Subject: Towed machine for sealing road cracks

We supply road crews and need a trailer that melts blocks of rubberised sealant and feeds the melt to a hand-held applicator. We expect to sell 150 a year at about 65,000 dollars, so each must cost under 40,000 to build.

Blocks weigh about 14 kg and measure 350 x 250 x 130 mm. One charge should be at least 350 litres, ready within two and a half hours of a cold start. The sealant is used at 190 °C and chars on any surface above 320 °C. It must stay even, and whoever loads blocks must be safe from splashes. Diesel is the only fuel on site, and there is no mains power. A fill of fuel should last an eight-hour day.

One person seals while walking behind the trailer and must reach the full width of a 3.5 m lane. We need 8 litres a minute at the tip. Our tips have a 3/4 NPT thread and a 9.5 mm hole, and lumps must not block them. Whatever feeds the applicator must not drag on the road, and crews will pull on it with up to 300 N in any direction.

The trailer must fit a bay 5 m long, without its tow eye, and a gate 2.4 m wide and 2.8 m high. Loaded, it may weigh 3,000 kg. We fit our own tow eyes, which have a shank 80 mm wide and M16 cross bolts in 50 mm steps. Our trucks give 12 V for lamps and brakes through a seven-way socket. It lives outdoors, in rain and dust.

**Design reasoning**

**What one charge asks for**

Melting blocks splash, so the tank needs free height above the melt. A bore of 1,150 mm and a depth of 558 mm hold 580 litres to the brim. Filled to 150 mm below the top, the charge is 1.039 m² x 0.408 m = 424 litres. The floor is still sized for a brim-full tank, rounded up to 6,800 N, which passes through four box-section spacers and legs to two frame bearers.

The other main load cases are a 300 N pull on the feed line, a stirrer jammed by a block, and a stalled sealant pump.

**Heating without charring**

A flame under the tank floor is the cheapest heater, but nothing then holds that plate below 320 °C. Electric heat is gentle. However, 350 litres (400 kg) needs 400 x 2 kJ/kgK x 175 K = 140 MJ, or 16 kW for two and a half hours before any losses. That is more than the whole 14 kW engine I need for the drives.

So a diesel burner heats oil, and the oil heats the sealant. The oil space is 35 mm wide round the tank and 30 mm deep below it, 110 litres in all. The 95 litres put in grow to about 118 when hot, and the surplus rises into a vented 16 litre expansion tank. A thermostat with manual reset cuts the burner at 300 °C.

The burner gives about 70 kW. Sealant, oil and steel together take some 260 MJ. At an assumed 60% efficiency that is 260 MJ / 42 kW = 1.7 hours.

Hot gas passes under and round the jacket to the chimney, inside 38 mm ceramic fibre board. Tank and jacket are 5 mm mild steel. Stainless would cost more and gain little against oil and bitumen. The thin flue baffle, which stands in the gas, is stainless 304.

**Loading and stirring**

The door hinges on its low outer edge and opens 149 degrees, until it lies nearly level as a tray. The operator lays a block on it and pushes it shut. The block falls through an opening of 660 x 371 mm, less two corners that follow the tank wall, while the door stands between him and the splash. A switch stops the stirrer when the door lifts.

A square tank would use the trailer's width better, but paddles cannot sweep its corners. In the round one, two paddles pass 17 mm above the floor. They share one arm, a 60 x 20 mm bar, and a second, bare arm turns higher up. With the motor stalled at 380 N m, the bending stress is at most 380,000 / 4,000 mm³ = 95 MPa.

**Slow, strong drives**

The sealant pump's motor can reach 550 N m at about 40 rpm, which is 2.3 kW. Electric drives would need gearboxes and a much larger generator than the 2 kW one that feeds the heaters. The engine therefore turns a two-section hydraulic pump, and two hydraulic motors drive stirrer and sealant pump directly. A relief valve bypasses the oil when something jams.

**Keeping the way to the tip open**

Cold sealant is solid, so most of the path is heated. Jacket oil surrounds the outlet pipe to 38 mm from its flange. The pump and the hose have electric heaters. The tank's outlet grid has 8 mm slots, narrower than the 9.5 mm tip. Its five slots open 3,530 mm² against 2,150 mm² in the pipe. Behind it the pipes, swivels and hose are at least 16 mm wide up to the valve.

The tank grows as it heats: 902 mm x 0.000012 x 265 K = 2.9 mm at the pump. A rigidly bolted pump would load the pipe, so its foot slides in slots with 4 mm of travel each way.

On the wand, a handle works a ball valve through a rod, and a spring-return trigger runs the pump. Between cracks the wand's tip can be put into a return port, and the melt circulates for as long as the trigger is held.

**Carrying the hose over a lane**

The boom reaches 1,982 mm from its pivot, more than half a lane. With the post at the rear, the tip swings 1,804 mm behind the frame. A post over the tank's centre would need a 2,884 mm boom for the same reach.

The boom stands at 2,360 mm so that the hose passes 83 mm above the chimney cap. It turns through 337 degrees, which covers both sides and the rear.

The tube is 42.4 x 4 mm in S355, with a section modulus of 4,240 mm³. A 300 N sideways pull at its end is worst just above the post's collar: 300 x 1,175 / 4,240 = 83 MPa of bending and 300 x 1,879 / 8,480 = 66 MPa of shear, together about 142 MPa. The hose leaves a steel sleeve under the boom's end, 2,044 mm from the pivot. At the end of the swing a 16 mm peg therefore takes 300 x 2,044 / 114 = 5,400 N, 10 mm below its plate, which gives 134 MPa.

The sleeve hangs from the boom by two lugs and an M8 bolt. Its mouth lies 184 mm below the boom tube, so an outward pull there would bend plain lugs of 22 x 6 mm at 300 x 184 / 132 = 418 MPa, and S235 yields at 235 MPa. The lugs are therefore 12 mm thick and of S355. The worst pull acts 200 mm from the bolt, which gives 300 x 200 / 312 = 192 MPa beside the bolt's hole. Each lug is cut as one with a ring. One ring is welded round the boom tube and the other to the sleeve's end, so that the sleeve's 2.1 mm wall is loaded all round and not at one spot. Each side of a ring takes half the moment, at about 74 MPa of shear.

**Fitting it on one axle**

From the rear come pump and boom, melter, burner, two reservoirs, engine and drawbar. I estimate 1,600 kg dry, plus 490 kg of sealant and 300 kg of oils and fuel. That is about 2,400 kg, so one braked 2,700 kg torsion axle is enough, and a second would only add cost. The hitch channel is 81.6 mm wide inside, with 17.5 mm holes every 50 mm for the customer's eye.

The parked drawbar stands on its screw jack alone. The jack is rated for 5,000 lb (2,270 kg), nearly the weight of the whole loaded trailer, and its foot winds up 224 mm for towing. A separate stand in the hitch channel would hang 60 mm above the road and, left on, strike it at a hump.

**Making 150 a year for the money**

At this volume and price no piece earns its own press tool or casting. Casing, fenders, cabinet and brackets are laser-cut and folded with one rule for bend radius, with holes clear of the bends. Tank, jacket and reservoirs are rolled with a single seam and flat ends. The tank floor lies under half the wall's thickness, for a corner weld. Frame members are sawn from stock sections; boom and wand are bent tube; shafts and the boom's bushes are turned.

Engine, burner, pumps, motors, axle, hose, valves, controllers and lamps are bought and mounted by their standard faces, threads or grommets.

**Order of assembly**

1. Weld frame, casing and firebox, and line the casing.
2. Weld tank and jacket to the top plate, put the stirrer in, close both floors and test for leaks.
3. Lower the tank into the casing, its outlet passing down an open slot, then cover the slot. Weld on the top fittings and paint.
4. Fit axle, firebox lining, burner, stirrer drive and door.
5. Fit pump, cabinet, boom and hose.
6. Add controls, reservoirs, engine and wand; connect, fill and test.

**Check against the brief**

- Charge of 350 litres: met, 424 litres.
- Ready in 2.5 hours: to be tested; 1.7 hours estimated.
- No surface above 320 °C: to be tested; the burner trips at 300 °C oil temperature.
- Even melt and safe loading: to be tested with real blocks.
- Eight-hour day: met on paper. Burner and engine use about 11 litres an hour, 88 in all, and some 120 litres lie above the outlet.
- Diesel only, no mains: met; the engine drives the generator for the heaters.
- Lane width: met, 1,982 mm against 1,750 mm to each side.
- Feed line clear of the road: to be tested; the hose hangs from about 2.1 m up.
- 8 litres a minute: to be tested; about 12 estimated.
- Tip thread: met, 3/4 NPT valve.
- Lumps: missed after a cold night, when sealant set in the unheated swivels, valve and tip blocks the way. During work, to be tested; an 8 mm slot can still pass a long sliver.
- 300 N pull: met on paper for a single pull. Boom and peg reach 142 MPa at most and the sleeve's lugs 192 MPa, all in S355, which yields at 355 MPa. Crews pull all day, so the fatigue life of the welds at the post's collar, the peg and the lugs' rings has yet to be worked out before release.
- Size: met, 4,379 x 2,108 x 2,482 mm against 5,000 x 2,400 x 2,800 mm.
- Loaded mass of 3,000 kg: to be weighed; about 2,400 kg estimated.
- Tow eye and seven-way supply: met, 81.6 mm for the 80 mm shank, M16 clearance holes every 50 mm, and a seven-way plug that feeds lamps and brakes.
- Rain and dust: missed at the control enclosure, elsewhere to be tested. The enclosure is bought as IP66, but its leads enter through a grommet with an open 40 mm bore, which must give way to sealed cable glands.
- Cost of 40,000 dollars: not costed. Mild steel vessels, one axle, folded sheet and bought units serve it, but parts and labour must be priced before the design is released.

Some weak spots remain. The swivels at both ends of the hose, the wand's valve and the tip have no heaters, so sealant left there sets. After a night that shuts the way to the tip. Before release all four must be heated as the hose is, the 2 kW generator's load added up and the feed tried after a cold night. Still to be worked out are the power of each heater, what holds it below 320 °C and how its lead passes the valve's lever. The model has none of these heaters yet. The boom locks only in its road position. The ball valve stays where it is left, so releasing the trigger is what stops the flow.

design.py (build123d, millimetres) builds the pieces and their assembly, and ends with product, the parts list, where each made piece names the folder of its shop programs. Its other words: bodies: what moves as one, the first standing still; joins: how the copies of a body hold; joints: a tree, each at 0 in the pose drawn; stops: copies that meet at the end of a range; loops: pins that close a linkage; couples: gears, screws, belts and cables; followers: pushed along until they touch; springs: their two ends; cables: drawn only; order: each copy with the way it comes from, and how far; show: about six seconds of the product at work; carries: the load of its use; yearly: how many are made in a year; spec: the ratings, loads, sizes and flows of such a product; tolerances: datums, sizes and fits that matter, by piece. Part 1 of 5:

FILE: design.py
"""Trailer-mounted hot sealant melter applicator. +x is the way of travel, x = 0 the rear of the frame."""

from math import acos, asin, atan2, cos, degrees, dist, hypot, radians, sin, sqrt, tan

from build123d import *


# Sheet
THIN, SHEET, PLATE, HEAVY, THICK = 2, 3, 4, 6, 10
BEND = 1.5  # inside radius, in thicknesses
LEAD = 1  # chamfer of turned pieces
RELIEF = 1.5  # a flange stops short of a corner
CLEAR = {6: 6.6, 8: 9, 10: 11, 12: 13.5, 16: 17.5}
PITCH = {5: 0.8, 6: 1, 8: 1.25, 10: 1.5, 12: 1.75, 12.7: 1.27, 14: 2, 20: 1.5, 26.7: 1.814, 27: 2.117, 33.4: 2.209}  # 12.7: 1/2-20 UNF, 26.7: 3/4 NPT, 27: 1 1/16-12 JIC, 33.4: 1 in NPT

# Frame
RAIL = (50, 150, 4)  # box sections: width, height, wall
BEARER = (50, 50, 4)
CROSS = (50, 100, 4)
POST = (50, 50, 8)
CHANNEL = (100, 40, 5)
FRAME_Y, FRAME_LOW = 735, 410
FRAME_TOP, RAIL_Z = FRAME_LOW + RAIL[1], FRAME_LOW + RAIL[1] / 2
RAIL_Y, INNER_Y = FRAME_Y - RAIL[0] / 2, FRAME_Y - RAIL[0]
RAIL_LENGTH, TONGUE_ANGLE, NOSE_X = 3190, 32, 4250
TONGUE_LENGTH = (NOSE_X - RAIL_LENGTH) / cos(radians(TONGUE_ANGLE))
MARKER_D, MARKER_X = 19, 2140
DECK_Z, DECK_LENGTH = 495, 380
REAR_MARKERS = [(y, 452) for y in (-205, 0, 205)]
CROSS_X, TIE_XS = 2690, (130, 2815)
TIE_D, TIE_RADIUS = 16, 32
TIE_PATH = [(-65, 0, 0), (-65, 0, -56), (65, 0, -56), (65, 0, 0)]
HITCH_WIDTH, HITCH_DEPTH, HITCH_LOW, HITCH_TOP, HITCH_HOLE = 80 + 2 * HEAVY + 1.6, 75, 330, 920, 48  # for a shank 80 mm wide
HITCH_X = NOSE_X + HEAVY  # the buyer bolts the pintle eye or coupler that suits his vehicle, and its safety chains, into the channel
JUNCTION_AT, JUNCTION_HOLES = (-150, 140), [(-50, 0), (50, 0)]
PLUG_AT, PLUG_D = (1000, 62, 40), 35  # the seven-way plug is parked in a tab on the tongue
JACK_AT, JACK_HOLES = 830, [(x, z) for x in (-45, 45) for z in (-100, 100)]  # the jack, ahead of the engine

# Running gear
AXLE_X, TYRE_R, WHEEL_Y, STUD_CIRCLE, STUD_D = 1236, 391, 912, 139.7, 12.7
BEAM_X, BEAM_Z, HANGER_Y, HANGER_T, HANGER_HOLE = 1380, 360, 700, 8, 85  # torsion axle
FENDER_TOP, FENDER_HALF, FENDER_SLOPE, FENDER_LOW, FENDER_Y, FENDER_LIP = 867, 280, 60, 390, 1054, 35
LAMP_X, LAMP_TOP, LAMP_Y, LAMP_Z, LAMP_SLOT = 620, 535, 865, 460, (165, 57)
TRAY_X, TRAY_SIZE = 573, (318, 250, 72)

# Melter
TANK_X, TOP_Z = 1080, 1230
UNDER_TOP = TOP_Z - PLATE
SHELL_X, SHELL_HALF, SHELL_CORNER, SHELL_LOW, RIM = 1157, (772, 715), 272, 441, 80
SHELL_FRONT, SHELL_REAR = SHELL_X + SHELL_HALF[0] - PLATE, SHELL_X - SHELL_HALF[0] + PLATE
RIM_FLARE = 1.5  # degrees short of square: the rim leads onto the shell, whose slot is still open, and draws it in
FLOOR_Z, LINING, CHAMBER_LINING = FRAME_LOW + BEARER[1], 38, 25  # floor and linings
LINING_TOP = UNDER_TOP - 2 * LINING
TANK_T, TANK_R, TANK_FLOOR, JACKET_R, JACKET_FLOOR = 5, 575, 668, 615, 633  # 150 gal to the brim, filled to 112 gal; the jacket has room for 25 gal of oil to expand
OIL_R = (TANK_R + TANK_T + JACKET_R) / 2
LEG_X, LEG_Y = 325, 380
LEG_LENGTH, SPACER_HEIGHT = JACKET_FLOOR - TANK_T - FLOOR_Z - PLATE, TANK_FLOOR - TANK_T - JACKET_FLOOR
SEAM, PIPE_PLAY, ROOT_GAP = 0.3, 1, 0.2  # play of a welded-in piece, and of raw pipe, which lies in the bottom of its hole; gap of a rolled seam
BOSS_D, BOSS_LENGTH, BOSS_THREAD = 32, 20, 20
PROBES = {"oil": (-595, 55), "limit": (-577, 155), "dipstick": (-130, 583), "spare": (-320, 0)}  # from the tank's axis; a second drain plug shuts the spare port; the oil's limit thermostat
PROBE_STEM = 540  # reaches the lowest tenth of the melt
WELL_R, WELL_ANGLES, WELL_D, STAY_Z = 540, (205, 220), 20, 845  # thermowells, stayed to the wall, shield the sealant's sensors from the blocks
OIL_DRAIN, DRAIN_LOW = (-430, 200), 430  # the jacket drains under the floor
BAFFLE_X, BAFFLE_Z, BAFFLE_BAND, BAFFLE_SLITS = 250, 645, 12, range(-60, 61, 10)  # turns the flame under the jacket; slit into petals that grow freely
STACK, STACK_AT, STACK_HEIGHT, GUARD_HEIGHT = (160, 160, 4), (1815, 240), 770, 715
GUARD_HOLES = [(x, z) for x in (-65, 65) for z in (80, 340)]
NUT_M6 = 5.2
EXPANSION_X, EXPANSION_Y, EXPANSION_Z, EXPANSION_R, EXPANSION_LENGTH, VENT_X = 1180, 480, 230, 100, 545, 1680
OIL_PIPE, UNION_HEIGHT, UNION_SEAT = (26.9, 2.6), 60, 45
OIL_PIPE_X = TANK_X + round(sqrt(OIL_R**2 - EXPANSION_Y**2))
OIL_PIPE_LENGTH = EXPANSION_Z - EXPANSION_R + 8 - UNION_SEAT
CHAMBER_Y, CHAMBER_X, CHAMBER_TOP, CHAMBER_LOW, BURNER_Z = 174, 2080, 640, 270, 445  # chamber and burner
CHAMBER_MOUTH, CHAMBER_LIP, LIP_HOLE, THROAT_Y = CHAMBER_X - PLATE, 36, 22, CHAMBER_Y + 1  # the burner mount is bolted to two lips; with it off, the lining slides out
CHAMBER_LINE = [(SHELL_FRONT - SHEET, CHAMBER_TOP), (CHAMBER_MOUTH, CHAMBER_TOP), (CHAMBER_MOUTH, CHAMBER_LOW), (1850, CHAMBER_LOW), (1650, FLOOR_Z)]
LIP_HOLES = [(y, z - BURNER_Z) for z in (CHAMBER_TOP + LIP_HOLE, CHAMBER_LOW - LIP_HOLE) for y in (-140, 0, 140)]
BURNER_HOLES = [(y, z) for y in (-58, 58) for z in (-58, 58)]
SIGHT_Z, SIGHT_HOLES = 575, (-35, 35)
BURNER_PORTS = [(0, 0, 104), (0, SIGHT_Z - BURNER_Z, 25)]
CHAMBER_BOLTS = [*BURNER_HOLES, *[(y, SIGHT_Z - BURNER_Z) for y in SIGHT_HOLES]]

# Agitator
SHAFT_D, SHAFT_LOW, SHAFT_TOP = 40, TANK_FLOOR + 10, 1345
STEADY, STEADY_LENGTH, STEADY_SOCKET, STEADY_DEPTH = (51, 5), 38, (60.3, 4), 35  # the bush floats in its socket, under the lower hub
ARM, ARM_ZS = (900, 60, 20), (TANK_FLOOR + 75, 910)
HUB_D, HUB_BORE, HUB_LENGTH, HUB_HOLE = 56, SHAFT_D + 0.5, 70, 12.2  # unbolted, the arms leave by the hatch and the shaft by the top
PAD, STAND_HEIGHT, STAND_T = (270, 140, 16), 121, 8
SPLASH_D, SPLASH_BORE, SPLASH_T = 58, SHAFT_D + 0.2, 15  # floats in the pad, and keeps splash and fumes from the bearing
BEARING_HOLES = [(x, y) for x in (-51, 51) for y in (-51, 51)]  # 40 mm four-bolt flange unit UCF208, for M14
STAND_HOLES = [(x, y) for x in (-118, 118) for y in (-40, 40)]
MOTOR_SHAFT, MOTOR_REACH, MOTOR_PIN, MOTOR_PILOT, CROSS_HOLE = 25, 67, 45, 44.4, 10.2
MOTOR_HOLES = [(x, y) for x in (-29.2, 29.2) for y in (-29.2, 29.2)]  # SAE four-bolt face on 82.55
MOTOR_Z = TOP_Z + PAD[2] + STAND_HEIGHT

# Loading door and return ports
HINGE_Y, HINGE_Z, DOOR_SLOPE, DOOR_WIDTH, DOOR_LENGTH, DOOR_LIP = -520, 20, 22, 700, 465, 25
HINGE_TUBE, HINGE_D, HINGE_LENGTH, CLIP_X, CLIP_GROOVE = (21.3, 2.3), 16, 738, 362.5, (12, 1.35)  # groove for DIN 6799 12
DOOR_UNDER = HINGE_TUBE[0] / 2
HATCH_X, HATCH_HIGH_Y, HATCH_LOW_Y = 340, -112, -495
REST, REST_Y = (280, 30, 20), -625
DOOR_OPEN = 180 - DOOR_SLOPE - degrees(asin((DOOR_UNDER + SHEET) / (HINGE_Y - REST_Y - REST[1] / 2)))
SWITCH_Y, SWITCH_HOLES, SWITCH_TRAVEL = 235, [(-11, -45), (11, -45)], 3  # stops the agitator when the door is lifted; its plunger and screws
HANDLE_D, HANDLE_RADIUS = 12, 24
HANDLE_PATH = [(0, 150, -3), (0, 265, 78), (0, 410, 78), (0, 410, -8)]
PORT_WIDTH, PORT_DEPTH, PORT_SLOPE, PORT_REACH, PORT_KNEE = 165, 142, 12, 225, 231
PORT_TAILS = {"rear": 358, "front": 200}
LID_AXIS, LID_STOP = (PORT_DEPTH + 22, 8), 25
LID_TUBE, LID_TUBE_LENGTH, KNUCKLE, KNUCKLE_LENGTH = (14, 2.5), 68, (16, 3.5), 20
LID_OPEN = 180 + degrees(atan2(LID_AXIS[1], LID_STOP) + asin((LID_AXIS[1] - SHEET) / hypot(LID_AXIS[1], LID_STOP)))

# Pump and cabinet
BOOM_X, PUMP_Z = 178, 712
PIPE, OUTLET_JACKET, OUTLET_JACKET_X = (60.3, 4), (88.9, 4), 320  # the jacket's oil surrounds the outlet through the flue and out to the pump
OUTLET_JACKET_LENGTH = TANK_X - JACKET_R + 2 - OUTLET_JACKET_X
PIPE_HOLE_Z = PUMP_Z + (PIPE_PLAY - SEAM) / 2
SLOT_HALF, SLOT_LOW = 75, 640  # lets the finished tank down into the shell
GRID, GRID_SLOT, GRID_PITCH = (130, 104, 41), (90, 8), 14
PUMP_FACE, PUMP_FOOT, PUMP_NOSE, MOTOR_FACE = 90, 90, 205, 345
GASKET = 1.6  # 2 mm graphite sheet, as squeezed
FLANGE_T, FLANGE_BORE, FLANGE_HOLES = 12, 53, [(a, b) for a in (-40, 40) for b in (-40, 40)]
PIPE_X = BOOM_X + PUMP_FACE + GASKET + FLANGE_T
PIPE_LENGTH = round(TANK_X - TANK_R + 8 - PIPE_X)
FOOT, FOOT_HOLES, SHIM = (100, 210), [(x, y) for x in (-30, 30) for y in (-85, 85)], 3  # the shim is chosen to bring the pump in line with its flange
PUMP_SHAFT, COUPLING_D, COUPLING_LENGTH, COUPLING_SCREWS = 32, 54, 120, (30, 90)  # carries the motor's stall torque of 550 N m
KEY_WIDTH, KEY_TOP, KEY_LENGTH, KEYWAY = 10, 19, 56, 19.3  # DIN 6885 10 x 8
KEYWAY_WIDTH = KEY_WIDTH + 0.07  # the middle of D10, the standard's sliding fit; the set screws clamp the keys
BRACKET_HALF, BRACKET_LOW = 56, -86
CABINET_Y, CABINET_LENGTH, CABINET_TOP, CABINET_T = 195, 381, 985, 8
CABINET_XS, CABINET_BOLT_Y, CABINET_FOOT_Y, PANEL_ZS = (70, 315), 162, 226, (590, 900)
CASE_Z, CASE_HOLES = 715, [(y, z) for y in (-100, 100) for z in (-120, 120)]

# Boom, from its own axis
HOUSING_D, HOUSING_BORE, HOUSING_LOW, HOUSING_LENGTH, SEAT_D, BUSH_LENGTH, BUSH_FLANGE = 108, 88, 940, 150, 90, 30, (104, 5)
SPINDLE_BORE, SPINDLE_LOW, BUSH_BORE, NIPPLE_Z = 70, 910, 80, 1008  # a turned spindle in greased bushes
JOURNAL, BUSH_D = BUSH_BORE - 0.3, SEAT_D + 0.08
FLANGE_Z, INDEX_Z, FOOT_Z, UPPER_Z = 1022, HOUSING_LOW + HOUSING_LENGTH - THICK, HOUSING_LOW + HOUSING_LENGTH + BUSH_FLANGE[1], 1175
INDEX_TUBE, INDEX_TUBE_LENGTH = (133, 5), INDEX_Z - FLANGE_Z - THICK  # carries the index plate close under the foot, and keeps its welds off the bush's seat
SPINDLE_LENGTH = UPPER_Z + THICK + 6 - SPINDLE_LOW
INDEX_D, HORN, HORN_ANGLE, PEG_R, PEG_ANGLE, PEG_D, PEG_LENGTH = 200, (126, 30), 65, 114, 23, 16, 27  # a peg in the foot meets the index plate's horn
HORN_HALF = degrees(asin((HORN[1] + PEG_D) / 2 / PEG_R))
BOOM_SWING = (HORN_ANGLE + HORN_HALF - PEG_ANGLE - 360, HORN_ANGLE - HORN_HALF - PEG_ANGLE)
BOOM_TUBE, BOOM_RADIUS, POST_X, BOOM_Z, BOOM_REACH, BOOM_CHAMFER = (42.4, 4), 130, 103, 2360, 1982, 265
BOOM_PATH = [(POST_X, 0, FOOT_Z + THICK), (POST_X, 0, BOOM_Z - BOOM_CHAMFER), (POST_X + BOOM_CHAMFER, 0, BOOM_Z), (BOOM_REACH, 0, BOOM_Z)]
PLACARD_AT = (360, 2106)
LOCK_AT, LOCK_D, LOCK_RADIUS, LOCK_DROP, LOCK_LIFT = (-56, 56), 16, 32, THICK + 4, 20
LOCK_PATH = [(0, 0, 0), (0, 0, 182), (-70, 0, 182)]
COLLAR = (28, 14, 20)  # head's diameter and height, spigot's diameter
SPRING_WIRE, SPRING_D, SPRING_COILS, SPRING_FREE = 1.6, 25, 7, 80
SPRING_LENGTH = UPPER_Z - FOOT_Z - THICK - COLLAR[1]
HOSE_D, HOSE_BORE, HOSE_RADIUS, ELBOW_D, ELBOW_T = 64, 19, 114, 101.6, 2.1
ELBOW_PLAY = (ELBOW_D - HOSE_D) / 2 - ELBOW_T - 0.1  # the hose lies in the bottom of its sleeves, which pass its stiff ends
SWIVEL_Z, NUT_Z, HOSE_LOW, JIC, JIC_LENGTH = 847, 864, 900, 27, 15  # the hose's nut stands clear under the spindle, behind the rear panel
HOSE_HIGH, HOSE_ASIDE, HOSE_Z, ELBOW_X, ELBOW_LEAN = 90, (-75, -10), 2240, 1930, 27
ELBOW_WAY = Vector(0, -sin(radians(ELBOW_LEAN)), -cos(radians(ELBOW_LEAN)))
HOSE_CORNER = Vector(ELBOW_X + HOSE_RADIUS, 0, HOSE_Z)
HOSE_KNEE = 2130
BOOM_HOSE = [(0, 0, HOSE_LOW), (0, 0, HOSE_KNEE), (BOOM_Z + HOSE_HIGH - HOSE_KNEE, 0, BOOM_Z + HOSE_HIGH), (600, 0, BOOM_Z + HOSE_HIGH),
             *[(x, HOSE_ASIDE[0], BOOM_Z + HOSE_ASIDE[1]) for x in (830, 1300)], (1470, 0, HOSE_Z), tuple(HOSE_CORNER), tuple(HOSE_CORNER + ELBOW_WAY * 200)]
CLAMP_T, CLAMP_D, CLAMP_EAR, CLAMP_BOLT, KNEE_CLAMP, CLAMP_XS = 12, 84, 14, 50, 160, (1000, 1220)
EYE = 16  # from a tube's skin to the hole of its lug
LUG_T, LUG_RIM = 12, 14  # the lugs that carry the boom's hose sleeve, and the width of their rings
HANGER_Z = HOSE_Z + ELBOW_PLAY + ELBOW_D / 2 + EYE

# Controls, on the shell's right rear corner
MOUNT_T, MOUNT_W, POST_US, POST_TOP, POST_LENGTHS = 8, POST[1], (-38, 197), 1140, (160, 575)
MOUNT_HOLES = [(POST_US[0], 1016), (POST_US[1], 1050), (POST_US[1], 1118)]
BOX, BOX_Z, BOX_HOLES = (305, 406, 135), 1247, [(u, v) for u in (-120, 120) for v in (-170, 170)]
PANEL_W, PANEL_HOLES, METER_VS, SELECTOR_V = 105, [(u, v) for u in (-125, 125) for v in (-125, 125)], (120, 45, -30), -125
GROMMET_AT, GROMMET_D = (60, -150), 50
RELAYS, RELAY_US, RELAY_V, RELAY_BOLTS = (50, 200, 60), (88, -88), 15, (-110, 110)  # 12 V on the right, 110 V on the left
RELAY_HOLES = [(u, RELAY_V + v) for u in RELAY_US for v in RELAY_BOLTS]
KEY_AT, MANIFOLD_AT, MANIFOLD_DEPTH = (-232, 1270), (68, 880), 92
MANIFOLD_HOLES, COVER_HOLES, GAUGES, KNOB = [(-65, -45), (65, -45)], [(-95, -90), (95, -90)], [(-45, 55), (45, 55)], (15, -25)

# Reservoirs
RESERVOIR_AT, RESERVOIR_R, RESERVOIR_HEIGHT, SHELF, SHELF_BOLT = (2556, 596), 256, 676, 480, 200
RESERVOIR_Z, SHELF_LIP = FRAME_TOP + 2 * HEAVY, 100
SHORT_RIBS, LONG_RIB = [(-20, FRAME_Y), (-250, INNER_Y), (250, INNER_Y)], (-20, INNER_Y)  # from the reservoir's axis, on the rail's faces
SHELF_HOLES = [(x, y) for x in (-SHELF_BOLT, SHELF_BOLT) for y in (-SHELF_BOLT, SHELF_BOLT)]
FILLER_R, FILTER_AT, FILTER_HOLES, DRAIN_Z, HOOP, SUCTION_D = 185, (0, -180), (-44, 44), 60, 25, 42
LEVEL_Z, LEVEL_PORTS, LEVEL_PORT = 555, (-63.5, 63.5), 10  # 5 in sight gauge

# Engine
ENGINE_X, CRANK_Z, MOUNT_XS, MOUNT_Y, ISOLATOR = 3230, 620, (3130, 3570), 250, 45
BEARER_TOP = FRAME_LOW + CHANNEL[1]
BED_Z = BEARER_TOP + ISOLATOR + CHANNEL[2]
BED_LENGTH = MOUNT_XS[1] - MOUNT_XS[0] + 80
FRONT_BEARER = 2 * (RAIL_Y - (MOUNT_XS[1] - RAIL_LENGTH) * tan(radians(TONGUE_ANGLE)) - RAIL[0] / 2 / cos(radians(TONGUE_ANGLE)))
FEET_XS, GENERATOR_XS, GENERATOR_AT = (3260, 3410), (3462, 3534), (210, 610)
EARTH_Y = -120  # the frame's earth stud
BELT_X, PULLEYS = 3660, (65, 35)
BELT_GUARD, BELT_GUARD_AT, BELT_GUARD_HOLES = (362, 176, 34), (89, 4), [(-72, -62), (88, 74)]  # from the crank's axis, behind the radiator
BELT_GUARD_X = BELT_X + 16
EXHAUST_AT, EXHAUST, EXHAUST_RADIUS, MUFFLER_AT, MUFFLER_R = (3350, 335), (42.4, 2.6), 90, (2960, 360), 80
EXHAUST_PATH = [(0, 0, 230), (0, 0, 0), (MUFFLER_AT[0] + MUFFLER_R + 20 - EXHAUST_AT[0], 0, 0)]
BATTERY_AT, BATTERY_BOX, BATTERY_BOLTS = (3035, -555), (265, 235, 190), [(x, y) for x in (-110, 30) for y in (-95, 95)]

# Wand, from the middle of its valve
WAND_AT = (940, -870, 1000)
WAND_TUBE, WAND_RADIUS, WAND_RISE, NOSE_AT, NOSE_RISE, WAND_KNEE = (25, 3), 75, 3, 42, 52, 1135
GRIP, GRIP_LENGTH, GRIP_ANGLE, FRONT_TUBE, FRONT_RADIUS = (28, 2), 300, 27, (19, 2), 57
PIVOT_X, PIVOT_BUSH, PIVOT_LENGTH, RING_X, TRIGGER_X, FRONT_X = 905, (16, 3.8), 27.4, 525, 1000, 765
LEVER, HANDLE_ARM, HANDLE_LEAN, ROD_D, LEVER_Y, BALL_D, BALL_WIDTH = 45, 100, 18.5, 8, -34, 17, 12
WASHER, WASHER_T = (16, 3.8), 1.6  # ISO 7089 M8: keeps the rod end's shank off the valve's lever
ROD_Y = LEVER_Y - WASHER_T - BALL_WIDTH / 2
ROD_STOCK = 10  # threaded M8 at its ends
GRIP_ROOT = HANDLE_ARM + 32
CRADLE_XS, CRADLE_WIDTH, CRADLE_HEIGHT, CRADLE_PIN = (1022, 1476), 138, 138, (1420, 1037)
RING_D, RING_BORE, RING_T, NECK_X, NECK_D = 90, 74, 8, 94, 36


def tube_z(x):
    """Height of the wand's main tube."""
    return NOSE_RISE + (x - NOSE_AT) * tan(radians(WAND_RISE))


def polar(radius, angle, start=(0, 0)):
    return start[0] + radius * cos(radians(angle)), start[1] + radius * sin(radians(angle))


def xz(point, y=0):
    return point[0], y, point[1]


WAND_END = polar(275, -40, (WAND_KNEE, tube_z(WAND_KNEE)))
WAND_PATH = [xz((NOSE_AT - 4, tube_z(NOSE_AT - 4))), xz((WAND_KNEE, tube_z(WAND_KNEE))), xz(WAND_END)]
FRONT_LEAN = 7  # the front handle's post leans clear of the rod
FRONT_Y = -(WAND_TUBE[0] + FRONT_TUBE[0]) / 2 / cos(radians(FRONT_LEAN))
FRONT_PATH = [*[(0, -z * tan(radians(FRONT_LEAN)), z) for z in (-14, 125)], (0, 135, 125)]
PIVOT = (PIVOT_X, tube_z(PIVOT_X) - (WAND_TUBE[0] + PIVOT_BUSH[0]) / 2 / cos(radians(WAND_RISE)))
ROD_REAR, ROD_FRONT = polar(HANDLE_ARM, 90 + HANDLE_LEAN, PIVOT), polar(LEVER, 135)

ROD_LENGTH = dist(ROD_REAR, ROD_FRONT)
ROD_START, ROD_THREAD, ROD_NECK, SPACER_LENGTH = 22, 22, 26, (GRIP[0] - BALL_WIDTH) / 2
ROD_SKEW = degrees(atan2(-ROD_Y, ROD_LENGTH))  # from the valve's side to the middle of the handle's fork
ROD_BAR = round(ROD_LENGTH) - 2 * ROD_START
SHUT = polar(LEVER, 45)
SPAN = dist(SHUT, PIVOT)
HANDLE_SWING = 90 + HANDLE_LEAN - degrees(atan2(SHUT[1] - PIVOT[1], SHUT[0] - PIVOT[0])) % 360 + degrees(acos((SPAN**2 + HANDLE_ARM**2 - ROD_LENGTH**2) / (2 * SPAN * HANDLE_ARM)))
LOOP_X, LOOP_Z, LOOP_ANGLE, LOOP_TURN = 1215, -180, 58, 6

LOOP_DROP = HOSE_RADIUS * tan(radians(90 + LOOP_ANGLE) / 2) - LOOP_Z
LOOP_START = LOOP_X - LOOP_DROP / tan(radians(LOOP_ANGLE))
WAND_HOSE = [(110, 0, 0), (LOOP_START, 0, 0), (LOOP_X, 0, -LOOP_DROP), (LOOP_X, 0, LOOP_Z + 32), tuple(Vector(LOOP_X, 0, LOOP_Z + 32) - ELBOW_WAY * 120)]

UP, DOWN, AHEAD, BACK, LEFT, RIGHT = (0, 0, 1), (0, 0, -1), (1, 0, 0), (-1, 0, 0), (0, 1, 0), (0, -1, 0)
CUT = Mode.SUBTRACT


# ---------------------------------------------------------------- features: each adds to the open part

def side(y):
    """The side view (x, z) at y; its normal points to -y."""
    return Plane.XZ.offset(-y)


def rect(x0, y0, x1, y1):
    return [(x0, y0), (x1, y0), (x1, y1), (x0, y1)]


def square(a, b=None):
    return rect(-a / 2, -(b or a) / 2, a / 2, (b or a) / 2)


def sized(points, *size):
    return [(*p, *size) for p in points]


def wall(t, outline, holes=(), on=Plane.XY, corner=0, mode=Mode.ADD):
    """A flat wall. outline: corners, a diameter or a sketch; holes: (x, y, d) or (x, y, width, height, corner radius)."""
    with BuildSketch(on) as face:
        if isinstance(outline, list):
            Polygon(*outline, align=None)
        elif isinstance(outline, Sketch):
            add(outline)
        else:
            Circle(outline / 2)
        if corner:
            fillet(face.vertices(), corner)
        for x, y, *size in holes:
            with Locations((x, y)):
                if len(size) == 1:
                    Circle(size[0] / 2, mode=CUT)
                elif size[2] == size[1] / 2:
                    SlotOverall(*size[:2], mode=CUT)
                else:
                    RectangleRounded(*size, mode=CUT)
    extrude(face.sketch, t, dir=on.z_dir, mode=mode)


def setback(t, angle=90):
    """From the outer corner of a fold to the start of its radius."""
    return (BEND + 1) * t * tan(radians(abs(angle)) / 2)


def flange(t, a, b, angle, outline, holes=(), on=Plane.XY):
    """Folds a wall from the edge a to b (metal on its left) toward the normal, if angle is positive.
    outline: a straight length, or corners from b; returns the new wall's plane."""
    a, b = on.from_local_coords(Vector(a)), on.from_local_coords(Vector(b))
    normal, edge = on.z_dir, (b - a).normalized()
    axis = Axis(a + normal * (t + BEND * t if angle > 0 else -BEND * t), edge * (-1 if angle > 0 else 1))
    revolve(Face(Wire.make_polygon([a, b, b + normal * t, a + normal * t])), axis, abs(angle))
    turned_to = Plane(axis.position + (b - axis.position).rotate(Axis((0, 0, 0), axis.direction), abs(angle)), -edge, normal.rotate(Axis((0, 0, 0), axis.direction), abs(angle)))
    wall(t, outline if isinstance(outline, (list, Sketch)) else rect(0, 0, (b - a).length, outline), holes, turned_to)
    return turned_to


def relieved(a, b):
    step = (Vector(b) - Vector(a)).normalized() * RELIEF
    return Vector(a) + step, Vector(b) - step


def strip(t, line, width, on=Plane.XY):
    """A folded strip: one face runs along line, the metal lies on its left."""
    points = [Vector(p) for p in line]
    lefts = [Vector(0, 0, 1).cross(b - a).normalized() for a, b in zip(points, points[1:])]
    pairs = list(zip([lefts[0], *lefts], [*lefts, lefts[-1]]))
    others = [p + (m + n) * (t / (1 + m.dot(n))) for p, (m, n) in zip(points, pairs)]
    with BuildSketch(on) as section:
        Polygon(*points, *others[::-1], align=None)
        for p, q, (m, n) in list(zip(points, others, pairs))[1:-1]:
            inner, outer = (q, p) if m.cross(n).Z > 0 else (p, q)
            fillet(section.vertices().sort_by_distance(outer)[0], (BEND + 1) * t)
            fillet(section.vertices().sort_by_distance(inner)[0], BEND * t)
    extrude(section.sketch, width, dir=on.z_dir)


def rolled(radius, t, height):
    """A shell rolled about z, with its seam toward +x."""
    wall(height, 2 * (radius + t), [(0, 0, 2 * radius)])
    block((0, -ROOT_GAP / 2, 0), (radius + 2 * t, ROOT_GAP / 2, height), mode=CUT)


def bar(a, b, d, mode=Mode.ADD):
    way = Vector(b) - Vector(a)
    add(Solid.make_cylinder(d / 2, way.length, Plane(a, z_dir=way)), mode=mode)


def hole(start, way, d, depth):
    bar(start, Vector(start) + Vector(way) * depth, d, CUT)


def block(a, b, radius=0, mode=Mode.ADD):
    solid = Solid.make_box(*(abs(q - p) for p, q in zip(a, b)), Plane(tuple(map(min, a, b))))
    add(solid.fillet(radius, solid.edges()) if radius else solid, mode=mode)


def hexagon(flats, t, on=Plane.XY, mode=Mode.ADD):
    wall(t, [polar(flats / sqrt(3), 60 * k) for k in range(6)], on=on, mode=mode)


def spun(profile, on=Plane.XZ, mode=Mode.ADD):
    """A profile of (radius, height) turned about the plane's y axis."""
    with BuildSketch(on) as half:
        Polygon(*profile, align=None)
    revolve(half.sketch, Axis(on.origin, on.y_dir), mode=mode)


def swept(points, radius, d, bore=0):
    with BuildLine() as path:
        FilletPolyline(*points, radius=radius)
    with BuildSketch(Plane(points[0], z_dir=Vector(points[1]) - Vector(points[0]))) as section:
        Circle(d / 2)
        if bore:
            Circle(bore / 2, mode=CUT)
    sweep(section.sketch, path.wire())


def mitred(length, start=0, end=0):
    """Trims a bar that lies along x; a mitre moves the cut by its tangent times y."""
    for x, angle, keep in ((0, start, Keep.TOP), (length, end, Keep.BOTTOM)):
        split(bisect_by=Plane((x, 0, 0), z_dir=(cos(radians(angle)), -sin(radians(angle)), 0)), keep=keep)


def box_section(size, length, start=0, end=0):
    w, h, t = size
    wall(length + 200, square(w, h), [(0, 0, w - 2 * t, h - 2 * t, t)], Plane.YZ.offset(-100), 2 * t)
    mitred(length, start, end)


def channel_section(length, mitre=0):
    w, h, t = CHANNEL
    wall(length + 200, [(-w / 2, 0), (w / 2, 0), (w / 2, h), (w / 2 - t, h), (w / 2 - t, t), (t - w / 2, t), (t - w / 2, h), (-w / 2, h)], on=Plane.YZ.offset(-100))
    mitred(length, mitre, -mitre)


def plate(t, outline, holes=(), on=Plane.XY, corner=0):
    with BuildPart() as part:
        wall(t, outline, holes, on, corner)
    return part.part


def tube(size, length):
    return plate(length, size[0], [(0, 0, size[0] - 2 * size[1])])


def sawn(size, length, start=0, end=0):
    with BuildPart() as part:
        box_section(size, length, start, end)
    return part.part


def bent(points, radius, d, t=0):
    with BuildPart() as part:
        swept(points, radius, d, t and d - 2 * t)
    return part.part


def at(point, z=UP, x=None):
    return Location(Plane(Vector(point), x_dir=x, z_dir=z))


def octagon(inset):
    """The melter's outline about its own middle, so far inside the rim."""
    a, b, c = SHELL_HALF[0] - inset, SHELL_HALF[1] - inset, SHELL_CORNER - inset * (2 - sqrt(2))
    return [(-a, c - b), (c - a, -b), (a - c, -b), (a, c - b), (a, b - c), (a - c, b), (c - a, b), (-a, b - c)]


# ---------------------------------------------------------------- where the groups stand

RAILS = [Pos(0, -RAIL_Y, RAIL_Z), Pos(0, RAIL_Y, RAIL_Z) * Rot(180, 0, 0)]
TONGUES = [rail * Pos(RAIL_LENGTH, 0, 0) * Rot(0, 0, TONGUE_ANGLE) for rail in RAILS]
LEFT_TONGUE = Pos(RAIL_LENGTH, RAIL_Y, RAIL_Z) * Rot(0, 0, -TONGUE_ANGLE)
JACK = LEFT_TONGUE * Pos(JACK_AT, RAIL[0] / 2, 0)
BREAKAWAY = LEFT_TONGUE * Pos(70, 45, RAIL[1] / 2 + PLATE)
PLUG = LEFT_TONGUE * Pos(PLUG_AT)
GUSSETS = [Pos(NOSE_X - HEAVY / 2 * sin(radians(TONGUE_ANGLE)), s * 42, FRAME_TOP) * Rot(0, 0, -s * TONGUE_ANGLE) for s in (-1, 1)]
JUNCTION = GUSSETS[1] * Location(side(-HEAVY / 2)) * Pos(*JUNCTION_AT) * Rot(0, 0, 45)
SIDES = [Pos(AXLE_X, 0, 0), Pos(AXLE_X, 0, 0) * Rot(0, 0, 180)]
WHEELS = [at((AXLE_X, s * WHEEL_Y, TYRE_R), (0, s, 0), AHEAD) for s in (-1, 1)]
TOP = Pos(TANK_X, 0, TOP_Z)
WELLS = [TOP * Rot(0, 0, angle) * Pos(WELL_R, 0, 0) for angle in WELL_ANGLES]
ARMS = [Pos(TANK_X, 0, z) * Rot(0, 0, turn) for z, turn in zip(ARM_ZS, (90, 0))]
DOOR = TOP * Pos(0, HINGE_Y, HINGE_Z) * Rot(DOOR_SLOPE, 0, 0)
DOOR_SWITCH = DOOR * at((-HATCH_X, SWITCH_Y, DOOR_UNDER + SHEET - DOOR_LIP), BACK, RIGHT)
PORTS = {"rear": Pos(614, 288, TOP_Z) * Rot(0, 0, 180), "front": Pos(1657, -324, TOP_Z) * Rot(0, 0, -35)}
MOUTH = Rot(0, -PORT_SLOPE, 0) * Location(Plane.YZ.offset(PORT_REACH))
MOUTHS = [port * MOUTH for port in PORTS.values()]
LID_HINGES = [mouth * at((0, LID_AXIS[0], SHEET + LID_AXIS[1]), BACK, LEFT) for mouth in MOUTHS]
FLUE = Pos(*STACK_AT, TOP_Z)
GUARDS = [FLUE * Rot(0, 0, turn) * Location(side(-STACK[0] / 2)) for turn in (0, -90)]
BURNER = at((CHAMBER_X + THICK, 0, BURNER_Z), AHEAD, LEFT)
PUMP = Pos(BOOM_X, 0, PUMP_Z)
MOTORS = [Pos(TANK_X, 0, MOTOR_Z), PUMP * at((0, -MOTOR_FACE, 0), RIGHT, AHEAD)]
COUPLING = MOTORS[1] * Pos(0, 0, -MOTOR_REACH - 1 - COUPLING_LENGTH / 2) * Rot(0, 0, 90)
BOOM = Pos(BOOM_X, 0, 0)
LOCK = BOOM * Pos(*LOCK_AT, FOOT_Z + THICK)
CLAMPS = [BOOM * at((KNEE_CLAMP, 0, HOSE_KNEE + KNEE_CLAMP), (1, 0, 1), (1, 0, -1)),
          *[BOOM * at((x, HOSE_ASIDE[0], BOOM_Z + HOSE_ASIDE[1]), AHEAD, (0, -HOSE_ASIDE[0], -HOSE_ASIDE[1])) for x in CLAMP_XS]]
CORNER = Pos(SHELL_X, 0, 0) * at((Vector(octagon(PLATE)[0]) + Vector(octagon(PLATE)[1])) / 2, (-1, -1, 0), (1, -1, 0)) * Pos(-127, 0, 0)
MOUNT = CORNER * Pos(0, 0, MOUNT_W + MOUNT_T)
CONTROLS, MANIFOLD = MOUNT * Pos(0, BOX_Z), MOUNT * Pos(*MANIFOLD_AT)
SHELVES = [Pos(RESERVOIR_AT[0], s * RESERVOIR_AT[1], FRAME_TOP) * Rot(0, 0, 135 + 90 * s) for s in (-1, 1)]
RESERVOIRS = [Pos(RESERVOIR_AT[0], s * RESERVOIR_AT[1], RESERVOIR_Z) * Rot(0, 0, 45) for s in (-1, 1)]
DRAINS = [r * Rot(0, 0, turn) * at((RESERVOIR_R - SHEET - 3, 0, DRAIN_Z), AHEAD, LEFT) for r, turn in zip(RESERVOIRS, (0, -90))]
LEVEL = RESERVOIRS[0] * at((0, -RESERVOIR_R, LEVEL_Z), RIGHT, UP)
FILTER = RESERVOIRS[0] * Pos(*FILTER_AT, RESERVOIR_HEIGHT + FLANGE_T) * Rot(0, 0, -90)
ENGINE = Pos(ENGINE_X, 0, CRANK_Z)
ISOLATORS = [Pos(x, s * MOUNT_Y, BEARER_TOP) for s in (-1, 1) for x in MOUNT_XS]
BATTERY = Pos(*BATTERY_AT, BEARER_TOP + PLATE)
WAND = Pos(WAND_AT)
HANDLE = WAND * Pos(xz(PIVOT)) * Rot(0, -HANDLE_LEAN, 0)
ROD = WAND * at(xz(ROD_FRONT, ROD_Y), LEFT, Vector(xz(ROD_REAR)) - Vector(xz(ROD_FRONT))) * Rot(90, 0, 0)
ROD_BALLS = [ROD, ROD * Pos(ROD_LENGTH, -ROD_Y, 0) * Rot(0, 0, 180)]
ROD_ENDS = [ball * Rot(0, 0, ROD_SKEW) for ball in ROD_BALLS]
ROD_WAY = Plane(ROD_ENDS[0]).x_dir
TRIGGER = WAND * Pos(TRIGGER_X, 0, tube_z(TRIGGER_X)) * Rot(0, -WAND_RISE, 0)
GRIP_LUG = at(xz(polar(-20, -40, WAND_END)), xz(polar(1, -40)), xz(polar(1, -130)))
LOOP = at((LOOP_X - HOSE_RADIUS, 0, LOOP_Z + ELBOW_PLAY), RIGHT, DOWN) * Rot(0, 0, -LOOP_TURN)
GRIP_FOOT = HANDLE * Pos(0, 0, GRIP_ROOT) * Rot(0, -GRIP_ANGLE, 0)
WAND_ENDS = [WAND * at(end, Vector(end) - Vector(WAND_PATH[1])) for end in WAND_PATH[::2]]
SLEEVE_LUG = LOOP * Rot(0, 0, 87) * at((HOSE_RADIUS, 0, 0), LEFT, AHEAD)


# ---------------------------------------------------------------- frame

def make_side_rail():
    with BuildPart() as part:
        box_section(RAIL, RAIL_LENGTH, 0, -TONGUE_ANGLE / 2)
        hole((MARKER_X, -RAIL[0] / 2, 0), LEFT, MARKER_D, RAIL[0])
    return part.part


def make_tongue_rail():
    return sawn(RAIL, TONGUE_LENGTH, TONGUE_ANGLE / 2, TONGUE_ANGLE)


def make_rail_cap():
    return plate(PLATE, square(*RAIL[:2]), on=Plane.YZ.offset(-PLATE), corner=5)


def make_deck():
    with BuildPart() as part:
        low = FRAME_LOW - DECK_Z
        strip(PLATE, [(DECK_LENGTH, low), (DECK_LENGTH, 0), (-PLATE, 0), (-PLATE, low)], 2 * INNER_Y, side(INNER_Y))
        for y, z in REAR_MARKERS:
            hole((-PLATE, y, z - DECK_Z), AHEAD, MARKER_D, PLATE)
        for x in CABINET_XS:
            for s in (-1, 1):
                hole((x, s * CABINET_FOOT_Y, 0), DOWN, CLEAR[10], PLATE)
        with BuildSketch(), Locations((60, 640), (60, 510), (205, 510)):
            SlotOverall(28, 12, rotation=90)
        extrude(amount=-PLATE, mode=CUT)
    return part.part


def make_tank_bearer():
    return sawn(BEARER, 2 * INNER_Y)


def make_cross_member():
    return sawn(CROSS, 2 * INNER_Y)


def make_engine_bearer(length=2 * INNER_Y, mitre=0, holes=(-MOUNT_Y, MOUNT_Y, EARTH_Y)):
    with BuildPart() as part:
        channel_section(length, mitre)
        for y in holes:
            hole((length / 2 + y, 0, 0), UP, CLEAR[10], CHANNEL[2])
    return part.part


def make_tongue_bearer():
    return make_engine_bearer(FRONT_BEARER, TONGUE_ANGLE, (-MOUNT_Y, MOUNT_Y))


BED_HOLES = [x - MOUNT_XS[0] + 40 for x in (*MOUNT_XS, *FEET_XS, *GENERATOR_XS)]


def make_engine_bed():
    with BuildPart() as part:
        channel_section(BED_LENGTH)
        for x in BED_HOLES:
            hole((x, 0, 0), UP, CLEAR[10], CHANNEL[2])
    return part.part


def make_nose_plate():
    half = [(86, -82), (86, 82), (54, 130), (54, 385)]
    return plate(HEAVY, half + [(-y, z) for y, z in half[::-1]], on=Plane.YZ, corner=6)


def make_hitch_channel():
    with BuildPart() as part:
        y = HITCH_WIDTH / 2
        strip(HEAVY, [(HITCH_DEPTH, y), (0, y), (0, -y), (HITCH_DEPTH, -y)], HITCH_TOP - HITCH_LOW)
        for z in range(50, HITCH_TOP - HITCH_LOW, 50):
            hole((HITCH_HOLE, -y, z), LEFT, CLEAR[16], HITCH_WIDTH)
    return part.part


def make_hitch_gusset():
    holes = [(-60, 260), (-45, 60), (-85, 40), (-85, 110), *[polar(u, 45, JUNCTION_AT) for u, _ in JUNCTION_HOLES]]
    return plate(HEAVY, [(0, 0), (0, 300), (-60, 300), (-350, 20), (-350, 0)], sized(holes, CLEAR[6]), side(HEAVY / 2))


def make_tie_down():
    return bent(TIE_PATH, TIE_RADIUS, TIE_D)


def make_accessory_plate():
    return plate(HEAVY, rect(0, -110, 200, 85), [(30, -92, 11), (100, -92, 40, 11, 5.5), (170, -92, 11)], Plane.XZ, 8)


def make_jack_plate():
    return plate(HEAVY, square(130, 245), sized(JACK_HOLES, CLEAR[12]), side(HEAVY), 8)


def make_switch_tab():
    return plate(PLATE, rect(-20, -55, 20, 16), [(0, 0, CLEAR[6])], Plane.XY.offset(-PLATE), 4)


def make_plug_tab():
    return plate(PLATE, rect(-30, RAIL[0] / 2 - PLUG_AT[1], 30, 30), [(0, 0, PLUG_D + 1)], Plane.XY.offset(-PLATE), 4)


def make_axle_hanger():
    low = BEAM_Z - FRAME_LOW
    outline = [(-125, 0), (-125, low - 35), (-36, low - 35), (-36, low + 36), (36, low + 36), (36, low - 35), (125, low - 35), (125, 0)]
    return plate(HANGER_T, outline, [(s * HANGER_HOLE, low, CLEAR[16]) for s in (-1, 1)], side(HANGER_T / 2), 4)


def make_fender():
    half, lip = FENDER_HALF - setback(SHEET, FENDER_SLOPE), FENDER_LIP - setback(SHEET)
    inner, outer = -FRAME_Y - SHEET, setback(SHEET) - FENDER_Y
    leg, trim = (FENDER_TOP - FENDER_LOW) / sin(radians(FENDER_SLOPE)) - setback(SHEET, FENDER_SLOPE), lip * tan(radians(FENDER_SLOPE / 2)) + 1
    with BuildPart() as part:
        top = Plane.XY.offset(FENDER_TOP - SHEET)
        wall(SHEET, rect(-half, outer, 0, inner), on=top)
        flange(SHEET, (-half, outer), (0, outer), -90, [(0, 0), (half, 0), (half - trim, lip), (0, lip)], on=top)
        rear = flange(SHEET, (-half, inner), (-half, outer), -FENDER_SLOPE, leg, on=top)
        flange(SHEET, (0, leg), (0, 0), -90, [(0, 0), (leg, 0), (leg, lip), (trim, lip)], on=rear)
        mirror(about=Plane.YZ)
    return part.part


def fender_x(z):
    """From the axle to the fender's slope."""
    return FENDER_HALF + (FENDER_TOP - z) / tan(radians(FENDER_SLOPE))


def make_fender_skirt():
    low = LAMP_TOP + 3
    return plate(SHEET, [(-fender_x(low), low), (fender_x(low), low), (FENDER_HALF, FENDER_TOP), (-FENDER_HALF, FENDER_TOP)], on=side(-FRAME_Y), corner=setback(SHEET))


LAMP_BACK = setback(THIN)
LAMP_CORNERS = [(LAMP_BACK, -FRAME_Y), (LAMP_BACK, -975), (LAMP_BACK + 50, -1025)]

def make_right_lamp_box():
    front, drop = AXLE_X - fender_x(LAMP_TOP - THIN) - LAMP_X, LAMP_TOP - LAMP_BACK - FENDER_LOW
    a, b, c = LAMP_CORNERS
    middle, run, toe = LAMP_TOP - LAMP_BACK - LAMP_Z, front - c[0] - 2, drop / tan(radians(FENDER_SLOPE))
    with BuildPart() as part:
        top = Plane.XY.offset(-THIN)
        wall(THIN, [a, b, c, (front, c[1]), (front, a[1])], on=top)
        flange(THIN, a, b, -90, drop, [(-LAMP_Y - b[1], middle, *LAMP_SLOT, LAMP_SLOT[1] / 2)], top)
        flange(THIN, *relieved(b, c), -90, drop, [(dist(b, c) / 2 - RELIEF, middle, MARKER_D)], top)
        flange(THIN, c, (c[0] + run, c[1]), -90, [(0, 0), (run, 0), (run, drop), (toe, drop)], on=top)
    return part.part


def make_left_lamp_box():
    return mirror(make_right_lamp_box(), Plane.XZ)


def pan(t, length, width, depth, way=1, holes=(), edges=range(4), on=Plane.XY):
    """A floor with walls folded square; their corners nearly meet."""
    corners, lap = square(length - 2 * setback(t), width - 2 * setback(t)), BEND * t - 0.3
    wall(t, corners, holes, on)
    for k in edges:
        a, b = corners[k], corners[(k + 1) % 4]
        n, high = dist(a, b), depth - setback(t)
        flange(t, a, b, 90 * way, [(0, 0), (n, 0), (n + lap, lap), (n + lap, high), (-lap, high), (-lap, lap)], on=on)


def make_drip_tray():
    with BuildPart() as part:
        pan(THIN, *TRAY_SIZE, holes=[(90, 40, 6)])
    return part.part


def make_cradle_side():
    (x0, x1), x, pin = CRADLE_XS, CRADLE_PIN[0], CRADLE_PIN[1] - FENDER_TOP
    ear = [(x + 45, CRADLE_HEIGHT), (x + 18, pin + 16), (x - 18, pin + 16), (x - 45, CRADLE_HEIGHT)]
    return plate(SHEET, [(x0, 0), (x1, 0), (x1, CRADLE_HEIGHT), *ear, (x0, CRADLE_HEIGHT)], [(x, pin, 8.6)], side(SHEET / 2))


def make_cradle_rest(seat=RING_D):
    half, height = CRADLE_WIDTH / 2 - SHEET, WAND_AT[2] - FENDER_TOP
    with BuildSketch() as outline:
        Polygon(*rect(-half, -height, half, 5), align=None)
        with Locations((0, 0.5 + seat / 2)):
            SlotCenterToCenter(seat, seat + 1, rotation=90, mode=CUT)
    return plate(HEAVY, outline.sketch, on=Plane.YZ.offset(-HEAVY / 2))


def make_swivel_rest():
    return make_cradle_rest(NECK_D)


def make_shelf():
    with BuildPart() as part:
        half = SHELF / 2 - setback(HEAVY)
        lip = (RESERVOIR_AT[1] - FRAME_Y) * -sqrt(2) - half
        wall(HEAVY, square(2 * half), sized(SHELF_HOLES, CLEAR[10]))
        flange(HEAVY, (-half, -half), (-lip - 2, -half), -90, SHELF_LIP)
        flange(HEAVY, (-half, -lip - 2), (-half, -half), -90, SHELF_LIP)
    return part.part


def make_shelf_rib(reach, depth):
    return plate(HEAVY, [(0, 0), (0, -depth), (30, -depth), (reach, -25), (reach, 0)], on=side(HEAVY / 2))


def rib_place(hand, x, y):
    return at((RESERVOIR_AT[0] + x, hand * y, FRAME_TOP), UP, (0, hand * (y - RAIL_Y), 0))


def make_short_rib():
    return make_shelf_rib(155, SHELF_LIP)


def make_long_rib():
    return make_shelf_rib(385, RAIL[1] - 15)


def make_battery_tray():
    with BuildPart() as part:
        x, y = BATTERY_BOX[0] / 2 + 10, -INNER_Y - BATTERY_AT[1]
        wall(PLATE, rect(-x, y, x, -y), [*sized(BATTERY_BOLTS, CLEAR[6]), *[(0, s * (BATTERY_BOX[1] / 2 + 2.5), 44, 6, 3) for s in (-1, 1)]], Plane.XY.offset(-PLATE))
        flange(PLATE, (-x, -y), (-x, y), -90, 30, on=Plane.XY.offset(-PLATE))
    return part.part


# ---------------------------------------------------------------- melter

def port_opening(name):
    return rect(-PORT_TAILS[name] + SHEET + 3, SHEET - PORT_WIDTH / 2, -105, PORT_WIDTH / 2 - SHEET)


def make_tank_top():
    corners, shift = octagon(setback(PLATE)), SHELL_X - TANK_X
    corners = [(x + shift, y) for x, y in corners]
    holes = [(0, 0, SHAFT_D + 4), (STACK_AT[0] - TANK_X, STACK_AT[1], *[STACK[0] - 2 * STACK[2]] * 2, STACK[2]), (OIL_PIPE_X - TANK_X, EXPANSION_Y, 21),
             *sized(PROBES.values(), 21), *[(*polar(WELL_R, angle), WELL_D + PIPE_PLAY) for angle in WELL_ANGLES]]
    with BuildSketch() as openings:
        Polygon(*rect(10 - HATCH_X, HATCH_LOW_Y + 6, HATCH_X - 10, HATCH_HIGH_Y - 6), align=None)
        for name, port in PORTS.items():
            with Locations(TOP.inverse() * port):
                Polygon(*port_opening(name), align=None)
        Circle(TANK_R - 6, mode=Mode.INTERSECT)
    with BuildPart() as part:
        under, lap, high = Plane.XY.offset(-PLATE), 2 + RELIEF, RIM - setback(PLATE)
        wall(PLATE, corners, holes, under)
        wall(PLATE, openings.sketch, on=under, mode=CUT)
        for a, b in zip(corners, corners[1:] + corners[:1]):
            n = dist(a, b) - 2 * RELIEF
            flange(PLATE, *relieved(a, b), RIM_FLARE - 90, [(0, 0), (n, 0), (n + lap, lap), (n + lap, high), (-lap, high), (-lap, lap)], on=under)
    return part.part


def vessel_wall(radius, low, pipe):
    with BuildPart() as part:
        rolled(radius, TANK_T, UNDER_TOP - low)
        hole((0, 0, PIPE_HOLE_Z - low), BACK, pipe[0] + PIPE_PLAY, radius + 10)
    return part.part


def make_tank_wall():
    return vessel_wall(TANK_R, TANK_FLOOR, PIPE)


def make_jacket_wall():
    return vessel_wall(JACKET_R, JACKET_FLOOR, OUTLET_JACKET)


def make_tank_floor():  # lies under half the wall, for a corner weld
    return plate(TANK_T, 2 * TANK_R + TANK_T)


def make_jacket_floor():
    return plate(TANK_T, 2 * JACKET_R + TANK_T, [(*OIL_DRAIN, 21)])


DRAIN_LENGTH = JACKET_FLOOR - TANK_T - DRAIN_LOW


def make_drain_pipe():
    return tube(OIL_PIPE, DRAIN_LENGTH)


def round_jacket(play, lining=0):
    """The space between the jacket and the shell or its lining, about the tank's axis."""
    with BuildSketch() as ring:
        Polygon(*[(x + SHELL_X - TANK_X, y) for x, y in octagon(PLATE + SHEET + lining + 3)], align=None)
        Circle(JACKET_R + TANK_T + play, mode=CUT)
    return ring.sketch


def make_flue_baffle():
    with BuildSketch() as outline:
        add(round_jacket(SEAM / 2, LINING))
        Polygon(*rect(-1000, -1000, BAFFLE_X, 1000), align=None, mode=CUT)
        for angle in BAFFLE_SLITS:
            with Locations(polar(JACKET_R + TANK_T + BAFFLE_BAND + 200, angle)):
                SlotOverall(400, SHEET, rotation=angle, mode=CUT)
    return plate(SHEET, outline.sketch)


def make_top_lining():  # two boards deep; it lies on the walls' lining
    return plate(2 * LINING, round_jacket(1), [(STACK_AT[0] - TANK_X, STACK_AT[1], *STACK[:2], STACK[2])])


def make_tank_leg():
    return sawn(BEARER, LEG_LENGTH)


def make_tank_spacer():
    return sawn(BEARER, SPACER_HEIGHT)


def make_outlet_jacket():
    return tube(OUTLET_JACKET, OUTLET_JACKET_LENGTH)


def make_outlet_ring():
    return plate(HEAVY, OUTLET_JACKET[0] - OUTLET_JACKET[1], [(0, 0, PIPE[0] + PIPE_PLAY)])


def make_outlet_lining():
    return plate(LINING, rect(-SLOT_HALF, SLOT_LOW - PUMP_Z, SLOT_HALF, TOP_Z - RIM - 1 - PUMP_Z), [(0, 0, OUTLET_JACKET[0] + 2)])


def make_outlet_cover():
    return plate(SHEET, rect(-SLOT_HALF - 15, SLOT_LOW - 15 - PUMP_Z, SLOT_HALF + 15, TOP_Z - RIM - 1 - PUMP_Z), [(0, 0, OUTLET_JACKET[0] + 3)], corner=4)


def make_outlet_grid():  # two sides and a lid; its slots are narrower than the tip's orifice
    with BuildPart() as part:
        pan(SHEET, *GRID, holes=[(0, GRID_PITCH * k - 4, *GRID_SLOT, GRID_SLOT[1] / 2) for k in range(-2, 3)], edges=(1, 2, 3))
    return part.part


def make_well_stay():
    with BuildSketch() as outline:
        Polygon((-WELL_D, -15), (40, -45), (40, 45), (-WELL_D, 15), align=None)
        with Locations((-WELL_R, 0)):
            Circle(TANK_R, mode=Mode.INTERSECT)
    return plate(THICK, outline.sketch, [(0, 0, WELL_D + PIPE_PLAY)])


def make_right_shell():
    line = octagon(PLATE)[:4]
    edge = SHELL_HALF[0] + SHELL_HALF[1] - SHELL_CORNER - PLATE * sqrt(2) - INNER_Y + 0.5
    with BuildPart() as part:
        strip(SHEET, [(line[0][0], 0), *line, (line[3][0], 0)], UNDER_TOP - BEND * PLATE - 1 - SHELL_LOW, Plane.XY.offset(SHELL_LOW))
        notch = [(edge - 10, 10.5 - INNER_Y), (edge + 10, -9.5 - INNER_Y), (edge + 10, -800)]
        wall(FRAME_TOP, notch + [(-x, y) for x, y in notch[::-1]], mode=CUT)
        block((SHELL_HALF[0] - 20, -CHAMBER_Y - PLATE - SEAM / 2, 0), (SHELL_HALF[0], 0, CHAMBER_TOP + SEAM / 2), mode=CUT)
        block((-SHELL_HALF[0], -SLOT_HALF, SLOT_LOW), (20 - SHELL_HALF[0], 0, TOP_Z), mode=CUT)
    return part.part


def make_left_shell():
    return mirror(make_right_shell(), Plane.XZ)


def make_shell_floor():
    with BuildSketch() as outline:
        Polygon(*octagon(PLATE + SHEET + SEAM / 2), align=None)
        fillet(outline.vertices(), 6)
        Rectangle(2000, 2 * INNER_Y, mode=Mode.INTERSECT)
        Polygon(*rect(CHAMBER_LINE[-1][0] + 10 - SHELL_X, -THROAT_Y, 1000, THROAT_Y), align=None, mode=CUT)
    return plate(PLATE, outline.sketch, [(TANK_X - SHELL_X + OIL_DRAIN[0], OIL_DRAIN[1], BOSS_D + 8)])


LEGS = [(TANK_X + x, y) for x in (-LEG_X, LEG_X) for y in (-LEG_Y, LEG_Y)]
